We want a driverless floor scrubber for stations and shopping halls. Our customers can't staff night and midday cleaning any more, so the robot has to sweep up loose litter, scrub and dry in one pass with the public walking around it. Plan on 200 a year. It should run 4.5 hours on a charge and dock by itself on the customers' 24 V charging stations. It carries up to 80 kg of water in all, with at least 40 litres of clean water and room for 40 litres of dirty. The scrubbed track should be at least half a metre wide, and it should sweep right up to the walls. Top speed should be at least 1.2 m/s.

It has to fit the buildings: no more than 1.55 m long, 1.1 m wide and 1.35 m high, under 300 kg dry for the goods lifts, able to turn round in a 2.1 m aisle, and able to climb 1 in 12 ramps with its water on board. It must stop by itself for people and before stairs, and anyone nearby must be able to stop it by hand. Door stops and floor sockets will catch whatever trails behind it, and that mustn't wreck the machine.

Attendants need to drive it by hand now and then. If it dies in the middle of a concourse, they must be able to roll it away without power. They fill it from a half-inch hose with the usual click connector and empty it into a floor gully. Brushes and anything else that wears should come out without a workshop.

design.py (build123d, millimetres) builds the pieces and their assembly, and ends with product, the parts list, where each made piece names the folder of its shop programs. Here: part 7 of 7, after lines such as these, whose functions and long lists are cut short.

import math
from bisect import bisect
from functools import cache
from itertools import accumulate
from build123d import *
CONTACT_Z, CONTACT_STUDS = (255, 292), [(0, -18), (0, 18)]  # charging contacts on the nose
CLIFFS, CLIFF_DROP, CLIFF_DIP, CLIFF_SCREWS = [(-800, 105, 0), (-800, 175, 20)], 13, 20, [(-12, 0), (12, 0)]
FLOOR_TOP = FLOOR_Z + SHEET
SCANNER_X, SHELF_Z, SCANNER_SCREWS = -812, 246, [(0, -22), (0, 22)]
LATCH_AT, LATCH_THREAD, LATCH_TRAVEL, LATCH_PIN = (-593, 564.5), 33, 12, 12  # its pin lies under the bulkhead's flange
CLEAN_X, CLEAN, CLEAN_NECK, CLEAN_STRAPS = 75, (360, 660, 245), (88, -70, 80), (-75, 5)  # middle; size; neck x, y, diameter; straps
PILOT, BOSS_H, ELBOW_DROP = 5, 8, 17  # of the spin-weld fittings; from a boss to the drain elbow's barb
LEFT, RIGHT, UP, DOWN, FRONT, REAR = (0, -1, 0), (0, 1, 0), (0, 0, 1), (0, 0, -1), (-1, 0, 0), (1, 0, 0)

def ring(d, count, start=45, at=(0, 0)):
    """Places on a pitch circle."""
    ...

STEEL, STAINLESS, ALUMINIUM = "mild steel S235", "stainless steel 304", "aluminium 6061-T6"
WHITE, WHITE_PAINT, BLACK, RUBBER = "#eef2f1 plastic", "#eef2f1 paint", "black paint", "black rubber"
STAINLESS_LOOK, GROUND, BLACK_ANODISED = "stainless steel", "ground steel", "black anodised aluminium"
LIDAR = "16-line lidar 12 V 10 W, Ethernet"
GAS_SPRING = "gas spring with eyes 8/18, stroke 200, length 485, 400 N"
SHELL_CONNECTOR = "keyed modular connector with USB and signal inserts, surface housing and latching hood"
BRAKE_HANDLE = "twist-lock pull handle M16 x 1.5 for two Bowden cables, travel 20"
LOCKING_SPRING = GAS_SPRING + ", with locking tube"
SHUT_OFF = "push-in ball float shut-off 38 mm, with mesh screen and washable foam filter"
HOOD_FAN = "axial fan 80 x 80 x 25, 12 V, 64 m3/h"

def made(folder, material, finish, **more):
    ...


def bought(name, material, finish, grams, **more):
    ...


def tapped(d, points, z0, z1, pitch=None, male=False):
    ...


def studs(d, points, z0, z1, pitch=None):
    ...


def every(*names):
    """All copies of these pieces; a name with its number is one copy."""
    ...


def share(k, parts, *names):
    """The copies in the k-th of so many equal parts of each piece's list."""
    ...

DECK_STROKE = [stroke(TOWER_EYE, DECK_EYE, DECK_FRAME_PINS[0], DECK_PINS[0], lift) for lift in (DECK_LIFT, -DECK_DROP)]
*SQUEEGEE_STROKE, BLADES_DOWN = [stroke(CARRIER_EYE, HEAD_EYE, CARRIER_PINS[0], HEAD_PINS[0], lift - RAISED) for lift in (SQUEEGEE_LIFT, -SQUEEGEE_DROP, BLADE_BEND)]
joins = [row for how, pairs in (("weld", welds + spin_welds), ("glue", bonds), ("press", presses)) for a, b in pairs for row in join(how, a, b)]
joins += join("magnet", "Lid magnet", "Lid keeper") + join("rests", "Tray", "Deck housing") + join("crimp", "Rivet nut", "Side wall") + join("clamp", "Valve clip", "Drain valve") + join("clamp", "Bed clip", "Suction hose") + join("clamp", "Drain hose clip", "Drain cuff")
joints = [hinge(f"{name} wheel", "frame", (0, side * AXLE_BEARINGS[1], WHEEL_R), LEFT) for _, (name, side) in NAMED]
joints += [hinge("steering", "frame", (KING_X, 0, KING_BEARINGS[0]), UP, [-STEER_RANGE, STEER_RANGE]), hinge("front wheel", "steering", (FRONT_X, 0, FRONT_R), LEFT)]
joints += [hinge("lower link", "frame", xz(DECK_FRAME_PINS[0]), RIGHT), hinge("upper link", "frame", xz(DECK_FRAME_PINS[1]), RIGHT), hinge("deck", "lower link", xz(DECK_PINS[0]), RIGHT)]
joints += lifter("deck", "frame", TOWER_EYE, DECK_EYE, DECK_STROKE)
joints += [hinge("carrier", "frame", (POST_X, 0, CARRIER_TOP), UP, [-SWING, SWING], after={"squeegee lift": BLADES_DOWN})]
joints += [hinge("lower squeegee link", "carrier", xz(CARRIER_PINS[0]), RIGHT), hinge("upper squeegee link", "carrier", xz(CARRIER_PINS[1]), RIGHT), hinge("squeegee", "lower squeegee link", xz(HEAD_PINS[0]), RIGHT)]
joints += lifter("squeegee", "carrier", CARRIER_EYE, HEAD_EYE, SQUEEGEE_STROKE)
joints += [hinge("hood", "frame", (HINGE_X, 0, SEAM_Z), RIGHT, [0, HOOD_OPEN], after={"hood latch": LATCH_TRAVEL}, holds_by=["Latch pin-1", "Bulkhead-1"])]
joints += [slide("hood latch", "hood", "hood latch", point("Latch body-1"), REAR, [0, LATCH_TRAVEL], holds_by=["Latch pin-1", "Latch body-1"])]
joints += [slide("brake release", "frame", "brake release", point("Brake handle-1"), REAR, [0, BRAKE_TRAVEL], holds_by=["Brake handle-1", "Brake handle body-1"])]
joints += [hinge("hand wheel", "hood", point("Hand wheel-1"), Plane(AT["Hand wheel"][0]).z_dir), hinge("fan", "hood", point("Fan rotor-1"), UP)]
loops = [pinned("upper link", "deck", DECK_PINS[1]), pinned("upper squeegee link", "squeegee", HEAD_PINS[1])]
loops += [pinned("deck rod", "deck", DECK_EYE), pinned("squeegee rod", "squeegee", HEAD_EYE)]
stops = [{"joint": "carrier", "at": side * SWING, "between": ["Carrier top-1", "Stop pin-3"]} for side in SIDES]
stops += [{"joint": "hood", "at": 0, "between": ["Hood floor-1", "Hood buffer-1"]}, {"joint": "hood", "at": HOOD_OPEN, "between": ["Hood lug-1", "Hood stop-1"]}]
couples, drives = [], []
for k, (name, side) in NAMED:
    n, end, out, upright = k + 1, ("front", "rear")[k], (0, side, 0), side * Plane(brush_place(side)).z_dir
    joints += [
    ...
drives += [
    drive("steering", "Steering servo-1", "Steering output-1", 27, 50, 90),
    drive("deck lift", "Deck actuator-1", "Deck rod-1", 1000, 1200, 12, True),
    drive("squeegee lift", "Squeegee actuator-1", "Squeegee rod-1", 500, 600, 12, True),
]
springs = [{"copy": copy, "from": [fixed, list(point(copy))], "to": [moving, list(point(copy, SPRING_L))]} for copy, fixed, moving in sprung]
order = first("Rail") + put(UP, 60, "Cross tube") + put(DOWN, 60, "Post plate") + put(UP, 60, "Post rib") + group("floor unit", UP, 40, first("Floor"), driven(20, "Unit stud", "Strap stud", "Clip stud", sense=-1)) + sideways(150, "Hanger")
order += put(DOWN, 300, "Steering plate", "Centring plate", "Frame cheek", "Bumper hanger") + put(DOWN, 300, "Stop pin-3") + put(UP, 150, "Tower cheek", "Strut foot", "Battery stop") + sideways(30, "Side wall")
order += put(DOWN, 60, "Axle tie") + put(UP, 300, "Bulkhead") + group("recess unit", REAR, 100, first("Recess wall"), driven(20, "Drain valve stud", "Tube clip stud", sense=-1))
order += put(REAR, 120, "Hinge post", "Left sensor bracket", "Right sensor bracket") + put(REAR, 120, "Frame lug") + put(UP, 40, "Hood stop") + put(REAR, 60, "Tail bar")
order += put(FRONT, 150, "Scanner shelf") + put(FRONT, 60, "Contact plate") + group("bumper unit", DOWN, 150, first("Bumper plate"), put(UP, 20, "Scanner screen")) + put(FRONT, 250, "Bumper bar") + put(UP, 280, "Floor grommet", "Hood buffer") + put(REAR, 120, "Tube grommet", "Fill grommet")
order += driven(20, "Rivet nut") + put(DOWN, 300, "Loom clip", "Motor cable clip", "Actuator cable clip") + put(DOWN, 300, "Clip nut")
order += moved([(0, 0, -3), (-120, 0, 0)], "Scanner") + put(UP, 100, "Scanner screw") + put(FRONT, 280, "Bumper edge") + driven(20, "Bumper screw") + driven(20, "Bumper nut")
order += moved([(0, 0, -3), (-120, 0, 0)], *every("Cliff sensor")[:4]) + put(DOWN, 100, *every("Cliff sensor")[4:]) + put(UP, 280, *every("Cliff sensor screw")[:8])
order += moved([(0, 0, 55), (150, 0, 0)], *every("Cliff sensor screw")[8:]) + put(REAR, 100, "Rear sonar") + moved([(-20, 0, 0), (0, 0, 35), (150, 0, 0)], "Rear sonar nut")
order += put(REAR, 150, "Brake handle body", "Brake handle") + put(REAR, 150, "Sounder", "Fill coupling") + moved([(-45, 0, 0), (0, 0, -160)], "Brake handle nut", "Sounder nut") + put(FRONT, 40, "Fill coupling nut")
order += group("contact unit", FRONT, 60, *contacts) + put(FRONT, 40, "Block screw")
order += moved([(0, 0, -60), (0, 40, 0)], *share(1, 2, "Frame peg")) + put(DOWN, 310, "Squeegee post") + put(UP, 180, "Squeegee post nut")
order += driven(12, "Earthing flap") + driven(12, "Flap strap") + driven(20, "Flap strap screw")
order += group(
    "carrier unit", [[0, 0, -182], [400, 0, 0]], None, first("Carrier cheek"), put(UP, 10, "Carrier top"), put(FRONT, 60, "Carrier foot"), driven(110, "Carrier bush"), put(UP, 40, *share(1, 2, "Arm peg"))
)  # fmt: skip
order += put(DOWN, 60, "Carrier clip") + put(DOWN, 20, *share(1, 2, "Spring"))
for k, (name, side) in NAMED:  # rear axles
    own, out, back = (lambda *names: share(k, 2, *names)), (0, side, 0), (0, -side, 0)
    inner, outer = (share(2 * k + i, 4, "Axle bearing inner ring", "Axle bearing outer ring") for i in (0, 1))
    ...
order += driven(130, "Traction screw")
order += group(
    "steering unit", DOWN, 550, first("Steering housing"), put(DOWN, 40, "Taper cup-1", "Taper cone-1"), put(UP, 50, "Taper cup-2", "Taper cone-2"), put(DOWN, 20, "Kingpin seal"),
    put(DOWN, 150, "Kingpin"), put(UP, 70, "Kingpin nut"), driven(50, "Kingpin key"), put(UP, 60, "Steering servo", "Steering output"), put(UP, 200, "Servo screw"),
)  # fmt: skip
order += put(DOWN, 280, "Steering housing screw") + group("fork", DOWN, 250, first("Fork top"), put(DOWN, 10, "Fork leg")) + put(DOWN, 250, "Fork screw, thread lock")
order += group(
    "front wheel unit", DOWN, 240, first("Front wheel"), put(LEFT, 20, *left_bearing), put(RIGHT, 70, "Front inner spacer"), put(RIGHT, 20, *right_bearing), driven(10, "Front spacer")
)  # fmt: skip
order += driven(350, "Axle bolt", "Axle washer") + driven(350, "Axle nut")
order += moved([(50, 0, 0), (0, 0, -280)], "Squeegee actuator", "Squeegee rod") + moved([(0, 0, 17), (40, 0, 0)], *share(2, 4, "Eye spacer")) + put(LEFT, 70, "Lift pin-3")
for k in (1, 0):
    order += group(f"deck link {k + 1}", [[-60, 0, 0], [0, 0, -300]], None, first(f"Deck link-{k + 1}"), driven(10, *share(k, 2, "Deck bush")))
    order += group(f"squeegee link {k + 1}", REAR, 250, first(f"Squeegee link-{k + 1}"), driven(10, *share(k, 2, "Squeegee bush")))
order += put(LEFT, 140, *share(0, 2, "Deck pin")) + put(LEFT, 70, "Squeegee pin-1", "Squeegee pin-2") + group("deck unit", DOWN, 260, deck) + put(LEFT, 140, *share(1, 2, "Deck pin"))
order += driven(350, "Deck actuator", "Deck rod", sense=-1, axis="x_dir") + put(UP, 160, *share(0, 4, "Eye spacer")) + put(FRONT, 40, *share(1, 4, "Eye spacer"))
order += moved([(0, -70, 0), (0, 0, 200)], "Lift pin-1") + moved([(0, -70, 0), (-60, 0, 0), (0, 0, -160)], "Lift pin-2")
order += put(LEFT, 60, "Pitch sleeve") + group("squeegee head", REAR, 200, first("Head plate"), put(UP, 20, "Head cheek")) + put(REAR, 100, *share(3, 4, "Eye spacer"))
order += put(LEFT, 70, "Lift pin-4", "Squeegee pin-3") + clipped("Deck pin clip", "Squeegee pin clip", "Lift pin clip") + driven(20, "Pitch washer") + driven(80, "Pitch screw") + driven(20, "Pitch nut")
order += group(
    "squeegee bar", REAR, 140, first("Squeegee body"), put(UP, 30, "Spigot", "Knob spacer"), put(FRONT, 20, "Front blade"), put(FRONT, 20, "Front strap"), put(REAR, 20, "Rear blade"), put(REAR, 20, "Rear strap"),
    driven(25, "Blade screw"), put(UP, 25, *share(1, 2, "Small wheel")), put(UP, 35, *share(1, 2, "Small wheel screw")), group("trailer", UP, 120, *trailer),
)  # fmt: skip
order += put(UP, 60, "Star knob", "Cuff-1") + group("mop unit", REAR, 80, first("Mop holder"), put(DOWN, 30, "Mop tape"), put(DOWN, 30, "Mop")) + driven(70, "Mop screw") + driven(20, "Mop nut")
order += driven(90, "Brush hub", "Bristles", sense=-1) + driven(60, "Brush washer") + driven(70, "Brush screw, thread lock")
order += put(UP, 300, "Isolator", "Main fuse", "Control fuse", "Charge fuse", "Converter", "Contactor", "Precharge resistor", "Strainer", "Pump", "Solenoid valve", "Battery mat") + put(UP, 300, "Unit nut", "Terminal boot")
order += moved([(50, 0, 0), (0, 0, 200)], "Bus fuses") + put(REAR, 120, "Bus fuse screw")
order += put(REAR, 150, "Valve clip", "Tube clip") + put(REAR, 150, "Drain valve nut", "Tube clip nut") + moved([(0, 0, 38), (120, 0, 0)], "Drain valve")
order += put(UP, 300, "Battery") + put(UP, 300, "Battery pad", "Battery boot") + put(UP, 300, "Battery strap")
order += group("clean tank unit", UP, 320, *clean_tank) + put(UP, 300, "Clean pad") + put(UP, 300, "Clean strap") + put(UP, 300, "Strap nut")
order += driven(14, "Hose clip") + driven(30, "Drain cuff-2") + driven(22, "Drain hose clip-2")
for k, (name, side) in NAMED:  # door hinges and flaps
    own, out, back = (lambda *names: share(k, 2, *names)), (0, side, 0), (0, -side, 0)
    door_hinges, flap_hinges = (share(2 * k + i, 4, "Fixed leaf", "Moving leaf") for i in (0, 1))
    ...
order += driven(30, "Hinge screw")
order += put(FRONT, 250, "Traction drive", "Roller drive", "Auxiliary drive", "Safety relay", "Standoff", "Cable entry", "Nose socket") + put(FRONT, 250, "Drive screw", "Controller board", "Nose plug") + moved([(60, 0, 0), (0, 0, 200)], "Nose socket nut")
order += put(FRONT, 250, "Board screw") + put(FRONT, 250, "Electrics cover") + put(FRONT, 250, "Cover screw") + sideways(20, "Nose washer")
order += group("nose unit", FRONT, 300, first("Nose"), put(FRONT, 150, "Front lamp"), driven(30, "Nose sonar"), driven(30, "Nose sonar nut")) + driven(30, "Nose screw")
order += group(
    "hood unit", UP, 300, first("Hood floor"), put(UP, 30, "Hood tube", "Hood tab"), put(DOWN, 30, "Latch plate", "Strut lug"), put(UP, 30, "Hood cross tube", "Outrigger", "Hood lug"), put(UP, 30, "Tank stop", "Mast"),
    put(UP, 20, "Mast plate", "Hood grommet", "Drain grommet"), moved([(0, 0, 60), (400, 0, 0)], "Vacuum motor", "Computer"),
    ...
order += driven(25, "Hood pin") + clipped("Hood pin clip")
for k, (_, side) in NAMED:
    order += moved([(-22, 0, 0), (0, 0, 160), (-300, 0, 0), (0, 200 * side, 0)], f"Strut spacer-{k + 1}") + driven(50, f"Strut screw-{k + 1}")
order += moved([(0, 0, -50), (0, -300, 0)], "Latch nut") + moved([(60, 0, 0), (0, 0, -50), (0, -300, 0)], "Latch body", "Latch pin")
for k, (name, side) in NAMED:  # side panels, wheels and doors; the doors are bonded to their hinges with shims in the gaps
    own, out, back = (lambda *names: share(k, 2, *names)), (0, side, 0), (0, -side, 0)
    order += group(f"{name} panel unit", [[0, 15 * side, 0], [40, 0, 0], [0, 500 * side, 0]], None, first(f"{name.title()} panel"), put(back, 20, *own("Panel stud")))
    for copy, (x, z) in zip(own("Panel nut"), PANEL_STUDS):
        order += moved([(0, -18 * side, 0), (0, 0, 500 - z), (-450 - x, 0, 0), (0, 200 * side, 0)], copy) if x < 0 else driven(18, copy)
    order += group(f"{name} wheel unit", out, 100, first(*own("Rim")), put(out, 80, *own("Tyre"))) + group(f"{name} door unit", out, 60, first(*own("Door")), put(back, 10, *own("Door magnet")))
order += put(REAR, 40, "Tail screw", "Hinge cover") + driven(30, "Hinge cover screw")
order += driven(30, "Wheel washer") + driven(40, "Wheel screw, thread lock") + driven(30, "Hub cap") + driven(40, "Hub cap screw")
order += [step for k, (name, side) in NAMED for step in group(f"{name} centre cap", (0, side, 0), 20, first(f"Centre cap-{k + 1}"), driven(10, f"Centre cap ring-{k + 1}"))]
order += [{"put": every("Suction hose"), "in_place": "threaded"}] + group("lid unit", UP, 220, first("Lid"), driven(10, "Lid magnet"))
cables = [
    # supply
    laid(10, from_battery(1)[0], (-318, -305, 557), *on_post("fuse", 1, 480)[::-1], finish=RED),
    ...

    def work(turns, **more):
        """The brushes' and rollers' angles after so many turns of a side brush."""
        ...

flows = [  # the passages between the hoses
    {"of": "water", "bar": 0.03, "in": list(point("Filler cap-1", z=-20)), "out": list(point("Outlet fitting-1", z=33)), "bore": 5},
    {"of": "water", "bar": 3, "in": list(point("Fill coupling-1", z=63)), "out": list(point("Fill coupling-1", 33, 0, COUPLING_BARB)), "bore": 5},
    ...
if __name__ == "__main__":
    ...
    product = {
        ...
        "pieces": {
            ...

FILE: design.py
            "Small wheel screw": bought("shoulder screw 8 x 20, M6", "stainless steel 303", STAINLESS_LOOK, 15, threads=studs(6, [(0, 0)], -22.6, -31)),
            "Mop holder": made("mop_holder", "aluminium 5052-H32", "aluminium"),
            "Mop tape": bought("self-adhesive hook-and-loop tape 20 mm", "fabric", "white fabric", 12),
            "Mop": made("mop", "felt", "#d5d9e6 felt"),
            "Mop screw": {"bought": "ISO7380 M5x16", "finish": STAINLESS_LOOK},
            "Mop nut": {"bought": "ISO7040 M5", "finish": STAINLESS_LOOK},
            "Nose": made("nose", "ABS", WHITE),
            "Left panel": made("left_panel", "ABS", WHITE),
            "Right panel": made("right_panel", "ABS", WHITE),
            "Door": made("door", "ABS", WHITE),
            "Flap": made("flap", "ABS", WHITE),
            "Rivet nut": bought("blind rivet nut M5, flat head, sheet 0.5-3, steel", "zinc steel", "zinc steel", 2, threads=tapped(5, [(0, 0)], -6.5, -12)),
            "Nose washer": {"bought": "NYLON M5", "finish": "white plastic"},
            "Nose screw": {"bought": "ISO7380 M5x20", "finish": STAINLESS_LOOK},
            "Panel stud": bought("bonding stud M5 x 14 on a 30 mm head", "stainless steel 316", STAINLESS_LOOK, 12, threads=studs(5, [(0, 0)], 0, -14)),
            "Panel nut": {"bought": "ISO7040 M5", "finish": STAINLESS_LOOK},
            "Tail screw": {"bought": "ISO7380 M5x10", "finish": STAINLESS_LOOK},
            "Hinge cover": made("hinge_cover", "ABS", WHITE),
            "Hinge cover screw": {"bought": "ISO7380 M5x20", "finish": STAINLESS_LOOK},
            "Fixed leaf": bought("cranked hinge 60 mm, one leaf countersunk for M3", "stainless steel 304", BLACK, 32),
            "Moving leaf": bought("cranked hinge 60 mm, one leaf countersunk for M3", "stainless steel 304", BLACK, 26),
            "Hinge screw": {"bought": "ISO10642 M3x6", "finish": STAINLESS_LOOK},
            "Door magnet": {"bought": "MAGNET 12x2", "finish": STAINLESS_LOOK},
            "Flap magnet": {"bought": "MAGNET 20x2", "finish": STAINLESS_LOOK},
            "Skirt stud": bought("bonding stud M5 x 14 on a 30 mm head", "stainless steel 316", STAINLESS_LOOK, 12, threads=studs(5, [(0, 0)], 0, -14)),
            "Skirt": made("skirt", "rubber EPDM", RUBBER),
            "Skirt strap": made("skirt_strap", STAINLESS, STAINLESS_LOOK),
            "Skirt nut": {"bought": "ISO7040 M5", "finish": STAINLESS_LOOK},
            "Front lamp": bought("self-adhesive LED light strip 24 V 3 W", "silicone", "#c4d6ff plastic", 30),
            "Nose sonar": bought("twin ultrasonic sensor 12 V, M14", "ABS", "#23282c plastic", 20, threads=studs(14, [(0, 0)], 0, -16, 1)),
            "Nose sonar nut": bought("ring nut M14 x 1", "PA6", "black plastic", 1, threads=tapped(14, [(0, 0)], 0, 5, 1)),
            "Contact block": made("contact_block", "PC", WHITE),
            "Block screw": {"bought": "ISO7380 M5x16", "finish": STAINLESS_LOOK},
            "Charging contact": bought("charging contact 50 A on two M6 studs", "copper", "copper", 52, threads=studs(6, CONTACT_STUDS, 0, -25)),
            "Contact washer": {"bought": "ISO7089 M6", "finish": "brass"},
            "Contact thin nut": {"bought": "ISO4035 M6", "finish": "brass"},
            "Contact lug": bought("two-hole flag lug 10 mm2, M6", "copper", "copper", 18),
            "Contact nut": {"bought": "ISO7040 M6", "finish": STAINLESS_LOOK},
            "Scanner": bought("safety laser scanner 24 V 4 W, switched protective fields to 3 m, two safe outputs, Ethernet", "PC and aluminium", "black plastic", 280, threads=tapped(4, SCANNER_SCREWS, SHELF_Z, SHELF_Z - 10)),
            "Scanner screw": {"bought": "ISO4762 M4x12", "finish": STAINLESS_LOOK},
            "Cliff sensor": bought("safety time-of-flight distance sensor 24 V, range 2 m, two safe outputs, for series connection", "PC and zinc", "black plastic", 70, threads=tapped(4, CLIFF_SCREWS, 0, -9)),
            "Cliff sensor screw": {"bought": "ISO4762 M4x10", "finish": STAINLESS_LOOK},
            "Rear sonar": bought("twin safety ultrasonic sensor 24 V, lobe 120 x 50 degrees, protective field to 1 m, two safe outputs, M14", "ABS", "#23282c plastic", 30, threads=studs(14, [(0, 0)], 0, -16, 1)),
            "Rear sonar nut": bought("ring nut M14 x 1", "PA6", "black plastic", 1, threads=tapped(14, [(0, 0)], 0, 5, 1)),
            "Sounder": bought("panel sounder 22 mm, 24 V, 80 dB, sealed", "PA6", "black plastic", 25, threads=studs(22, [(0, 0)], 0, -14, 1)),
            "Sounder nut": bought("ring nut M22 x 1", "PA6", "black plastic", 2, threads=tapped(22, [(0, 0)], 0, 5, 1)),
            "Traction drive": bought("two-channel brushless drive 24 V, 2 x 40 A peak, M6 supply studs, with brake and encoder outputs and safe stop and direction inputs, CAN", "aluminium", "aluminium", 520),
            "Roller drive": bought("two-channel brushless drive 24 V, 2 x 40 A peak, M6 supply studs, CAN", "aluminium", "aluminium", 520),
            "Auxiliary drive": bought("six-channel motor drive 24 V, 25 A and 5 x 10 A, M6 supply studs, with clutch output, CAN", "aluminium", "aluminium", 520),
            "Converter": bought("potted step-down converter 24 V to 12 V, 100 W, common negative", "aluminium", "aluminium", 220),
            "Safety relay": bought("programmable safety relay 24 V, two channels, with speed monitor for two encoders and contactor feedback", "PA6", "#e6c21c plastic", 210),
            "Drive screw": {"bought": "ISO4762 M4x8", "finish": STAINLESS_LOOK},
            "Bus fuses": bought("covered distribution block 200 A with studs, negative bar and bolt-in fuses 80 A, 80 A and 50 A", "PA6 and copper", "black plastic", 340),
            "Bus fuse screw": {"bought": "ISO4762 M4x8", "finish": STAINLESS_LOOK},
            "Standoff": bought("hexagon standoff M3 x 10, male-female", "brass", "brass", 2, threads=studs(3, [(0, 0)], 0, -5) + tapped(3, [(0, 0)], 10, 3)),
            "Controller board": made("controller_board", "FR4", "green plastic"),
            "Board screw": {"bought": "ISO4762 M3x6", "finish": STAINLESS_LOOK},
            "Cable entry": bought("slotted cable entry seal 350 x 30", "rubber EPDM", RUBBER, 36),
            "Electrics cover": made("electrics_cover", "ABS V0", "dark grey plastic"),
            "Cover screw": {"bought": "ISO7380 M4x8", "finish": STAINLESS_LOOK},
            "Nose socket": bought("panel socket M12, 8 poles, A-coded, for a 16 mm hole", "brass", "chrome", 18, threads=studs(16, [(0, 0)], 0, -15, 1.5) + tapped(12, [(0, 0)], 4, -5, 1)),
            "Nose socket nut": bought("panel nut M16 x 1.5", "brass", "chrome", 3, threads=tapped(16, [(0, 0)], 0, 3, 1.5)),
            "Nose plug": bought("cable plug M12, 8 poles, A-coded", "PA6 and brass", "black plastic", 26, threads=studs(12, [(0, 0)], 0, -8.5, 1)),
            "Isolator": bought("battery isolator switch 48 V 200 A, wing knob, covered studs with side entries", "PA6", "#b3221a plastic", 260),
            "Main fuse": bought("fuse 125 A in a holder", "PA6", "black plastic", 90),
            "Control fuse": bought("covered fuse block with negative bar, fuses 7.5 A, 5 A and 3 A", "PA6", "black plastic", 110),
            "Charge fuse": bought("fuse 60 A in a holder", "PA6", "black plastic", 70),
            "Contactor": bought("main contactor 24 V coil, 150 A, with mirror contact", "PA6 and copper", "black plastic", 430),
            "Precharge resistor": bought("aluminium-housed precharge resistor 10 ohm 50 W, with thermal fuse", "aluminium", "aluminium", 40),
            "Terminal boot": bought("insulating boot for a 10 mm stud", "rubber EPDM", RUBBER, 4),
            "Strainer": bought("line strainer 50 mesh, 10 mm barbs", "PP", "#5d8fc9 plastic", 110),
            "Pump": bought("diaphragm pump 24 V 30 W, 3 L/min", "steel and PP", BLACK, 750),
            "Solenoid valve": bought("solenoid valve 24 V 6 W, normally closed, 10 mm barbs", "PA6 and steel", "black plastic", 170),
            "Unit nut": {"bought": "ISO7040 M5", "finish": STAINLESS_LOOK},
            "Drain valve": bought("ball valve with 38 mm barb and spout, bore 32", "PP", "black plastic", 190),
            "Valve clip": bought("spring pipe clip 56 mm on a two-hole foot", "PP", "black plastic", 18),
            "Drain valve stud": {"bought": "STUD M5x15", "finish": STAINLESS_LOOK},
            "Drain valve nut": {"bought": "ISO7040 M5", "finish": STAINLESS_LOOK},
            "Tube clip": bought("cushioned cable clamp 18 mm for an M5 stud", "zinc steel", "zinc steel", 9),
            "Tube clip stud": {"bought": "STUD M5x12", "finish": STAINLESS_LOOK},
            "Tube clip nut": {"bought": "ISO7040 M5", "finish": STAINLESS_LOOK},
            "Tube grommet": bought("rubber grommet for a 24 mm hole", "rubber EPDM", RUBBER, 3),
            "Brake handle body": bought(BRAKE_HANDLE, "stainless steel 303", STAINLESS_LOOK, 65, threads=studs(16, [(0, 0)], -1, -42, 1.5)),
            "Brake handle": bought(BRAKE_HANDLE, "steel rod with a PA6 knob", "black plastic", 35),
            "Brake handle nut": {"bought": "ISO4035 M16x1.5", "finish": STAINLESS_LOOK},
            "Hose clip": bought("worm-drive hose clip 10-16", "stainless steel 304", STAINLESS_LOOK, 8),
            "Deck hose clip": bought("worm-drive hose clip 10-16", "stainless steel 304", STAINLESS_LOOK, 8),
            "Drain hose clip": bought("worm-drive hose clip 32-50", "stainless steel 304", STAINLESS_LOOK, 18),

            "Drain cuff": bought("cuff of the 38 mm stretch hose", "rubber EPDM", RUBBER, 17),
            "Level hose clip": bought("worm-drive hose clip 12-22", "stainless steel 304", STAINLESS_LOOK, 9),
            "Battery mat": made("battery_mat", "rubber EPDM", RUBBER),
            "Battery": bought("LiFePO4 battery 25.6 V 200 Ah with protection board and thermistors", "cells in a steel case", "#24466e paint", 42000),
            "Battery boot": bought("insulating boot for a 22 mm battery post", "rubber EPDM", RUBBER, 20),
            "Battery strap": made("battery_strap", STAINLESS, STAINLESS_LOOK),
            "Battery pad": bought("self-adhesive foam strip 30 x 6, 220 long", "EPDM foam", RUBBER, 6),
            "Clean tank": made("clean_tank", "HDPE", "#dfe6e4 plastic"),
            "Outlet fitting": bought("spin-weld tank fitting, 10 mm barb", "HDPE", "black plastic", 8),
            "Tank boss": bought("spin-weld tank boss M24 x 1.5", "HDPE", "black plastic", 10, threads=tapped(24, [(0, 0)], BOSS_H, -PILOT, 1.5)),
            "Wide tank boss": bought("spin-weld tank boss M48 x 2", "HDPE", "black plastic", 17, threads=tapped(48, [(0, 0)], BOSS_H, -PILOT, 2)),
            "Fill valve": bought("top-entry float valve, 6 bar, 15 L/min, 10 mm barb, M48 x 2 with gasket", "PP", "#2f6fc0 plastic", 80, threads=studs(48, [(0, 0)], 0, -12, 2)),
            "Overflow pipe": bought("overflow standpipe 40 x 2, cut to 204, M48 x 2 with gasket", "PP", "black plastic", 63, threads=studs(48, [(0, 0)], 0, -12, 2)),
            "Fill coupling": bought("wall-mount hose quick coupling with a 10 mm side barb, M16 x 1.5 stem", "acetal (POM)", "#2f6fc0 plastic", 28, threads=studs(16, [(0, 0)], 0, -12, 1.5)),
            "Fill coupling nut": {"bought": "ISO4035 M16x1.5", "finish": STAINLESS_LOOK},
            "Fill grommet": bought("rubber grommet for a 40 mm hole", "rubber EPDM", RUBBER, 7),
            "Drain elbow": bought("swivel elbow with 13 mm barb, M24 x 1.5 with gasket", "PP", "black plastic", 16, threads=studs(24, [(0, 0)], 0, -12, 1.5)),
            "Low level switch": bought("float level switch 24 V, stem 220, M24 x 1.5 with gasket", "PP", "black plastic", 38, threads=studs(24, [(0, 0)], 0, -12, 1.5)),
            "High level switch": bought("float level switch 24 V, stem 140, M24 x 1.5 with gasket", "PP", "black plastic", 32, threads=studs(24, [(0, 0)], 0, -12, 1.5)),
            "Filler cap": bought("push-on vented filler cap 80 mm", "rubber EPDM", "#2f6fc0 rubber", 50),
            "Clean strap": made("clean_strap", STAINLESS, STAINLESS_LOOK),
            "Clean pad": bought("self-adhesive foam strip 30 x 6, 600 long", "EPDM foam", RUBBER, 16),
            "Strap nut": {"bought": "ISO7040 M6", "finish": STAINLESS_LOOK},
            "Hood buffer": bought("self-adhesive rubber buffer 24 x 13", "rubber NR", RUBBER, 6),
            "Hood floor": made("hood_floor", STEEL, BLACK),
            "Hood tube": made("hood_tube", STEEL, BLACK),
            "Hood cross tube": made("hood_cross_tube", STEEL, BLACK),
            "Outrigger": made("outrigger", STEEL, BLACK),
            "Tank stop": made("tank_stop", STEEL, BLACK),
            "Strut lug": made("strut_lug", STEEL, BLACK),
            "Hood lug": made("hood_lug", STEEL, WHITE_PAINT),
            "Hood tab": made("hood_tab", STEEL, BLACK),
            "Mast": made("mast", STEEL, BLACK),
            "Mast plate": made("mast_plate", STEEL, BLACK),
            "Latch plate": made("latch_plate", STEEL, BLACK),
            "Latch body": bought("index plunger M20x1.5, pin 12, travel 12, with rest position", "zinc steel", "zinc steel", 66, threads=studs(20, [(0, 0)], -1, -LATCH_THREAD, 1.5)),
            "Latch pin": bought("index plunger M20x1.5, pin 12, travel 12, with rest position", "steel pin with a PA6 knob", "black plastic", 66),
            "Latch nut": {"bought": "ISO4035 M20x1.5", "finish": STAINLESS_LOOK},
            "Hood pin": bought("clevis pin 12 mm with clip groove, grip 17", "stainless steel 303", STAINLESS_LOOK, 26),
            "Hood pin clip": {"bought": "DIN6799 10", "finish": STAINLESS_LOOK},
            "Strut tube": bought(GAS_SPRING, "mild steel S235", BLACK, 170),
            "Strut rod": bought(GAS_SPRING, "steel C35", "chrome", 115),
            "Locking strut tube": bought(LOCKING_SPRING, "mild steel S235", BLACK, 170),
            "Locking strut rod": bought(LOCKING_SPRING, "steel C35", "chrome", 115),
            "Locking sleeve": bought(LOCKING_SPRING, "mild steel S235", "orange paint", 180),
            "Strut spacer": bought("nylon spacer 8.2 x 14 x 4.5", "PA6", "white plastic", 1),
            "Strut screw": bought("shoulder screw 8 x 16, M6", "stainless steel 303", STAINLESS_LOOK, 13, threads=studs(6, [(0, 0)], -18.6, -27)),
            "Hood grommet": bought("rubber grommet for a 46 mm hole in 2 mm sheet", "rubber EPDM", RUBBER, 8),
            "Drain grommet": bought("rubber grommet for a 56 mm hole in 2 mm sheet", "rubber EPDM", RUBBER, 10),
            "Waste tank": made("waste_tank", "HDPE", "#7d8588 plastic"),
            "Inlet fitting": bought("spin-weld tank fitting, 38 mm barb", "HDPE", "black plastic", 18),
            "Drain fitting": bought("spin-weld tank fitting, 38 mm barb", "HDPE", "black plastic", 18),
            "Float grommet": bought("tank grommet for a 72 mm hole in an 8 mm wall", "rubber EPDM", RUBBER, 14),
            "Float cage": bought(SHUT_OFF, "PP", "black plastic", 120),
            "Float ball": bought(SHUT_OFF, "PP", "white plastic", 12),
            "Float filter": bought(SHUT_OFF, "open-cell polyurethane foam", "#3a3f42 rubber", 3),
            "Basket": bought("stainless mesh basket 170 x 150", "stainless steel 304", STAINLESS_LOOK, 260),
            "Tank lid": bought("push-on sealing lid 200 mm", "rubber EPDM", RUBBER, 260),
            "Waste strap": made("waste_strap", STAINLESS, STAINLESS_LOOK),
            "Waste pad": bought("self-adhesive foam strip 30 x 6, 480 long", "EPDM foam", RUBBER, 13),
            "Waste strap screw": {"bought": "ISO4762 M5x12", "finish": STAINLESS_LOOK},
            "Vacuum motor": bought("two-stage bypass vacuum motor 24 V 450 W", "steel and aluminium", "zinc steel", 2600),
            "Computer": bought("fanless navigation computer 12 V 40 W with inertial unit, CAN and radio", "aluminium", BLACK_ANODISED, 1200),
            "Fan frame": bought(HOOD_FAN, "PBT-GF30", "black plastic", 44),
            "Fan rotor": bought(HOOD_FAN, "PBT-GF30 on a steel ring magnet", "dark grey plastic", 30),
            "Fan screw": {"bought": "ISO4762 M4x12", "finish": STAINLESS_LOOK},
            "Fan nut": {"bought": "ISO10511 M4", "finish": STAINLESS_LOOK},
            "Shell socket": bought(SHELL_CONNECTOR, "PA6", "dark grey plastic", 90),
            "Shell plug": bought(SHELL_CONNECTOR, "PA6", "dark grey plastic", 90),
            "Hood unit screw": {"bought": "ISO4762 M5x12", "finish": STAINLESS_LOOK},
            "Hood floor nut": {"bought": "ISO7040 M5", "finish": STAINLESS_LOOK},
            "Lidar base": bought(LIDAR, "aluminium", "aluminium", 450, threads=tapped(5, ring(72, 2, 90), 0, 10)),
            "Lidar window": bought(LIDAR, "PC", "#0b2f66 plastic", 300),
            "Lidar cap": bought(LIDAR, "aluminium", "aluminium", 150),
            "Lidar screw": {"bought": "ISO4762 M5x12", "finish": STAINLESS_LOOK},
            "Hood": made("hood", "ABS", WHITE),
            "Hose bed": made("hose_bed", "ABS", "black plastic"),
            "Bed grommet": bought("rubber grommet for a 50 mm hole", "rubber EPDM", RUBBER, 9),
            "Bed clip": bought("spring pipe clip 44 mm for one screw", "PP", "black plastic", 6),
            "Bed clip screw": {"bought": "ISO7380 M4x12", "finish": STAINLESS_LOOK},
            "Bed clip nut": {"bought": "ISO10511 M4", "finish": STAINLESS_LOOK},
            "Hinge rib": made("hinge_rib", "ABS", WHITE),
            "Left band": made("left_band", "ABS", WHITE),
            "Right band": made("right_band", "ABS", WHITE),
            "Console": made("console", "ABS", WHITE),
            "Lid": made("lid", "ABS", WHITE),
            "Lid magnet": {"bought": "MAGNET 12x4", "finish": STAINLESS_LOOK},
            "Lid keeper": bought("self-adhesive steel keeper disc 26 x 1.5", "mild steel S235", "zinc steel", 6),
            "Turret": made("turret", "ABS", WHITE),
            "Hood screw": {"bought": "ISO7380 M4x12", "finish": STAINLESS_LOOK},
            "Shell bracket": made("shell_bracket", STEEL, "zinc steel"),
            "Shell stud": {"bought": "STUD M5x12", "finish": STAINLESS_LOOK},
            "Shell nut": {"bought": "ISO7040 M5", "finish": STAINLESS_LOOK},
            "Band screw": {"bought": "ISO7380 M4x16", "finish": STAINLESS_LOOK},
            "Band nut": {"bought": "ISO10511 M4", "finish": STAINLESS_LOOK},
            "Left handle": made("left_handle", "aluminium 6061-T4", "#e4e7ea paint"),
            "Right handle": made("right_handle", "aluminium 6061-T4", "#e4e7ea paint"),
            "Handle washer": bought("large washer 6.4 x 20 x 1.6", "stainless steel 304", STAINLESS_LOOK, 3),
            "Handle screw": {"bought": "ISO7380 M6x20", "finish": STAINLESS_LOOK},
            "Band sonar": bought("twin ultrasonic sensor 12 V, M14", "ABS", "white plastic", 20, threads=studs(14, [(0, 0)], 0, -16, 1)),
            "Band sonar nut": bought("ring nut M14 x 1", "PA6", "black plastic", 1, threads=tapped(14, [(0, 0)], 0, 5, 1)),
            "Side camera": bought("depth camera 5 V, USB", "PC and aluminium", "black plastic", 45),
            "Camera pod": bought("depth camera 5 V in a pod, USB", "ABS", WHITE, 50),
            "Tail lamp": bought("self-adhesive LED light strip 12 V 4 W", "silicone", "#c4d6ff plastic", 35),
            "Stop button": bought("emergency stop button 22 mm, two contacts, twist release", "PA6", "#c8102e plastic", 45, threads=studs(22, [(0, 0)], 0, -14, 1)),
            "Start button": bought("push button 22 mm, 24 V", "PA6", "#e2c778 plastic", 25, threads=studs(22, [(0, 0)], 0, -14, 1)),
            "Key switch": bought("key switch 22 mm, 24 V", "PA6", "#f0583a plastic", 45, threads=studs(22, [(0, 0)], 0, -14, 1)),
            "Drive lever": bought("single-axis thumb lever 22 mm, spring return, hold-to-run, Hall output and two neutral contacts, 5 V", "PA6", "black plastic", 35, threads=studs(22, [(0, 0)], 0, -14, 1)),
            "Display": bought("touch display 4.3 inch for a 22 mm hole, 5 V, USB, with gasket", "PC and glass", "#15181c plastic", 130, threads=studs(22, [(0, 0)], 0, -14, 1)),
            "Wheel encoder": bought("panel encoder 22 mm with detents, 10 mm shaft, 5 V", "aluminium", "black plastic", 60, threads=studs(22, [(0, 0)], 0, -14, 1)),
            "Wheel encoder shaft": bought("panel encoder 22 mm with detents, 10 mm shaft, 5 V", "stainless steel", GROUND, 20),
            "Control nut": bought("ring nut M22 x 1", "PA6", "black plastic", 2, threads=tapped(22, [(0, 0)], 0, 5, 1)),
            "Hand wheel": made("hand_wheel", "acetal (POM)", "black plastic"),
            "Hand wheel screw": {"bought": "ISO4026 M5x10", "finish": STAINLESS_LOOK},
            "Wheel knob": bought("spinner knob 28 mm with M6 stud", "aluminium", "chrome", 30, threads=studs(6, [(0, 0)], 0, -12)),
            "Suction hose": bought("corrugated suction hose 38 mm", "rubber EPDM", "#1b1e22 rubber", 330),
        },
        "bodies": {
            "frame": every("Rail"),
            "left wheel": share(0, 2, "Axle", "Axle bearing inner ring", "Seal sleeve", "Input key", "Wheel key", "Traction output", "Rim", "Tyre", "Wheel washer", "Wheel screw, thread lock", "Hub cap", "Hub cap screw", "Centre cap", "Centre cap ring"),
            "right wheel": share(1, 2, "Axle", "Axle bearing inner ring", "Seal sleeve", "Input key", "Wheel key", "Traction output", "Rim", "Tyre", "Wheel washer", "Wheel screw, thread lock", "Hub cap", "Hub cap screw", "Centre cap", "Centre cap ring"),
            "steering": every("Taper cone", "Kingpin", "Kingpin nut", "Kingpin key", "Steering output", "Fork top", "Fork leg", "Fork screw, thread lock", "Front bearing inner ring", "Front inner spacer", "Front spacer", "Axle bolt", "Axle washer", "Axle nut"),
            "front wheel": every("Front wheel", "Front bearing outer ring"),
            "left arm": share(0, 4, "Arm peg") + share(0, 2, "Post bush", "Brush arm", "Brush motor", "Brush motor screw"),
            "right arm": share(1, 4, "Arm peg") + share(1, 2, "Post bush", "Brush arm", "Brush motor", "Brush motor screw"),
            "carrier": share(2, 4, "Arm peg", "Lift pin", "Lift pin clip", "Eye spacer") + share(3, 4, "Arm peg") + every("Carrier cheek", "Carrier top", "Carrier foot", "Carrier bush") + share(0, 3, "Squeegee pin", "Squeegee pin clip") + share(1, 3, "Squeegee pin", "Squeegee pin clip"),
            "left brush": share(0, 2, "Brush shaft", "Brush hub", "Bristles", "Brush washer", "Brush screw, thread lock"),
            "right brush": share(1, 2, "Brush shaft", "Brush hub", "Bristles", "Brush washer", "Brush screw, thread lock"),
            "deck": every("Deck housing", "Deck end", "Spray bar", "Spray cap", "Nipple", "Deck cheek", "Deck lug", "Brush lug", "Brush slide", "Slide washer", "Slide screw", "Brush plate", "Post", "Post nut", "Post clip", "Stop pin-1", "Stop pin-2", "Spindle seal", "Spindle housing", "Spindle housing screw", "Spindle bearing outer ring", "Roller motor", "Roller motor screw", "Belt", "Belt guard", "Guard screw", "Idler door", "Idler stub", "Idler screw, thread lock", "Idler bearing inner ring", "Thumb screw", "Tray", "Tray end", "Deck hose clip") + share(0, 2, "Frame peg", "Spring") + share(1, 2, "Deck pin", "Deck pin clip") + share(1, 4, "Lift pin", "Lift pin clip", "Eye spacer"),
            "front roller": share(0, 2, "Spindle", "Spindle bearing inner ring", "Spindle spacer", "Spindle key", "Roller pulley", "Pulley washer", "Pulley screw, thread lock", "Roller", "Idler bearing outer ring", "Idler seal", "Idler hub"),
            "rear roller": share(1, 2, "Spindle", "Spindle bearing inner ring", "Spindle spacer", "Spindle key", "Roller pulley", "Pulley washer", "Pulley screw, thread lock", "Roller", "Idler bearing outer ring", "Idler seal", "Idler hub"),
            "front motor": share(0, 2, "Roller motor shaft", "Motor pulley", "Pulley set screw"),
            "rear motor": share(1, 2, "Roller motor shaft", "Motor pulley", "Pulley set screw"),
            "lower link": share(0, 2, "Deck link", "Deck bush"),
            "upper link": share(1, 2, "Deck link", "Deck bush"),
            "deck actuator": every("Deck actuator"),
            "deck rod": every("Deck rod"),
            "squeegee": share(3, 4, "Lift pin", "Lift pin clip", "Eye spacer") + share(2, 3, "Squeegee pin", "Squeegee pin clip") + every("Pitch sleeve", "Pitch washer", "Pitch screw", "Pitch nut", "Mount plate", "Head plate", "Head cheek", "Wheel cheek", "Squeegee body", "Spigot", "Front blade", "Rear blade", "Front strap", "Rear strap", "Blade screw", "Knob spacer", "Star knob", "Small wheel screw", "Mop holder", "Mop tape", "Mop", "Mop screw", "Mop nut") + share(0, 2, "Cuff"),
            "lower squeegee link": share(0, 2, "Squeegee link", "Squeegee bush"),
            "upper squeegee link": share(1, 2, "Squeegee link", "Squeegee bush"),
            "squeegee actuator": every("Squeegee actuator"),
            "squeegee rod": every("Squeegee rod"),
            "hood": share(1, 2, "Cuff", "Strut spacer", "Strut screw") + share(0, 2, "Drain hose clip", "Drain cuff") + every("Shell socket", "Shell plug", "Tank boss-3", "Fan frame", "Fan screw", "Fan nut", "Hose bed", "Bed grommet", "Bed clip", "Bed clip screw", "Bed clip nut", "Hinge rib", "Drive lever", "Display", "Tank stop", "Drain grommet", "Float grommet", "Float filter", "Waste pad", "Shell bracket", "Shell stud", "Shell nut", "High level switch", "Hood floor", "Hood tube", "Hood cross tube", "Outrigger", "Strut lug", "Hood lug", "Hood tab", "Mast", "Mast plate", "Latch plate", "Latch body", "Latch nut", "Hood grommet", "Waste tank", "Inlet fitting", "Drain fitting", "Float cage", "Float ball", "Basket", "Tank lid", "Waste strap", "Waste strap screw", "Vacuum motor", "Computer", "Hood unit screw", "Hood floor nut", "Lidar base", "Lidar window", "Lidar cap", "Lidar screw", "Hood", "Left band", "Right band", "Console", "Lid", "Lid magnet", "Lid keeper", "Turret", "Hood screw", "Band screw", "Band nut", "Left handle", "Right handle", "Handle washer", "Handle screw", "Band sonar", "Band sonar nut", "Side camera", "Camera pod", "Tail lamp", "Stop button", "Start button", "Key switch", "Wheel encoder", "Control nut", "Suction hose"),
            "left support wheel": share(0, 4, "Small wheel"),
            "right support wheel": share(1, 4, "Small wheel"),
            "left end roller": share(2, 4, "Small wheel"),
            "right end roller": share(3, 4, "Small wheel"),
            "left door": share(0, 2, "Door", "Door magnet") + share(0, 4, "Moving leaf"),
            "right door": share(1, 2, "Door", "Door magnet") + share(2, 4, "Moving leaf"),
            "left flap": share(0, 2, "Flap", "Flap magnet", "Skirt stud", "Skirt", "Skirt strap", "Skirt nut") + share(1, 4, "Moving leaf"),
            "right flap": share(1, 2, "Flap", "Flap magnet", "Skirt stud", "Skirt", "Skirt strap", "Skirt nut") + share(3, 4, "Moving leaf"),
            "hood latch": every("Latch pin"),
            "brake release": every("Brake handle"),
            "left strut": every("Locking strut tube"),
            "right strut": every("Strut tube"),
            "left strut rod": every("Locking strut rod", "Locking sleeve"),
            "right strut rod": every("Strut rod"),
            "hand wheel": every("Wheel encoder shaft", "Hand wheel", "Hand wheel screw", "Wheel knob"),
            "fan": every("Fan rotor"),
        },
        "joins": joins,
        "joints": joints,
        "loops": loops,
        "stops": stops,
        "couples": couples,
        "drives": drives,
        "springs": springs,
        "rolls": {"along": list(FRONT), "wheels": [["left wheel", "Tyre-1"], ["right wheel", "Tyre-2"], ["front wheel", "Front wheel-1"]]},
        "order": order,
        "cables": cables,
        "show": [
            {"move": {"deck lift": DECK_STROKE[0], "squeegee lift": SQUEEGEE_STROKE[0]}, "seconds": 0.8},
            {"light": True, "seconds": 0.2},
            {"move": work(1, deck_lift=0, squeegee_lift=BLADES_DOWN), "seconds": 1},
            {"move": work(4, roll=700), "seconds": 1.6, "steady": True},
            {"move": work(6, roll=850, steering=50, carrier=-20), "seconds": 1},
            {"move": work(8, roll=1000, steering=-50, carrier=20, left_arm=15), "seconds": 1.2},
            {"move": work(9, roll=1200, steering=0, carrier=0, left_arm=0, squeegee_lift=0), "seconds": 0.8},
        ],
        "tools": [{"on": "Clean tank-1", "at": [CLEAN_X, 0, FLOOR_TOP + CLEAN[2] / 2], "payload_kg": 80}],
        "carries": [{"on": ["Clean tank-1"], "newtons": 530}, {"on": ["Waste tank-1"], "newtons": 550}],
        "spec": {"grams": 250000, "size": [1390, None, 1200], "volts": 24, "run_hours": 4.5, "flows": flows},
    }
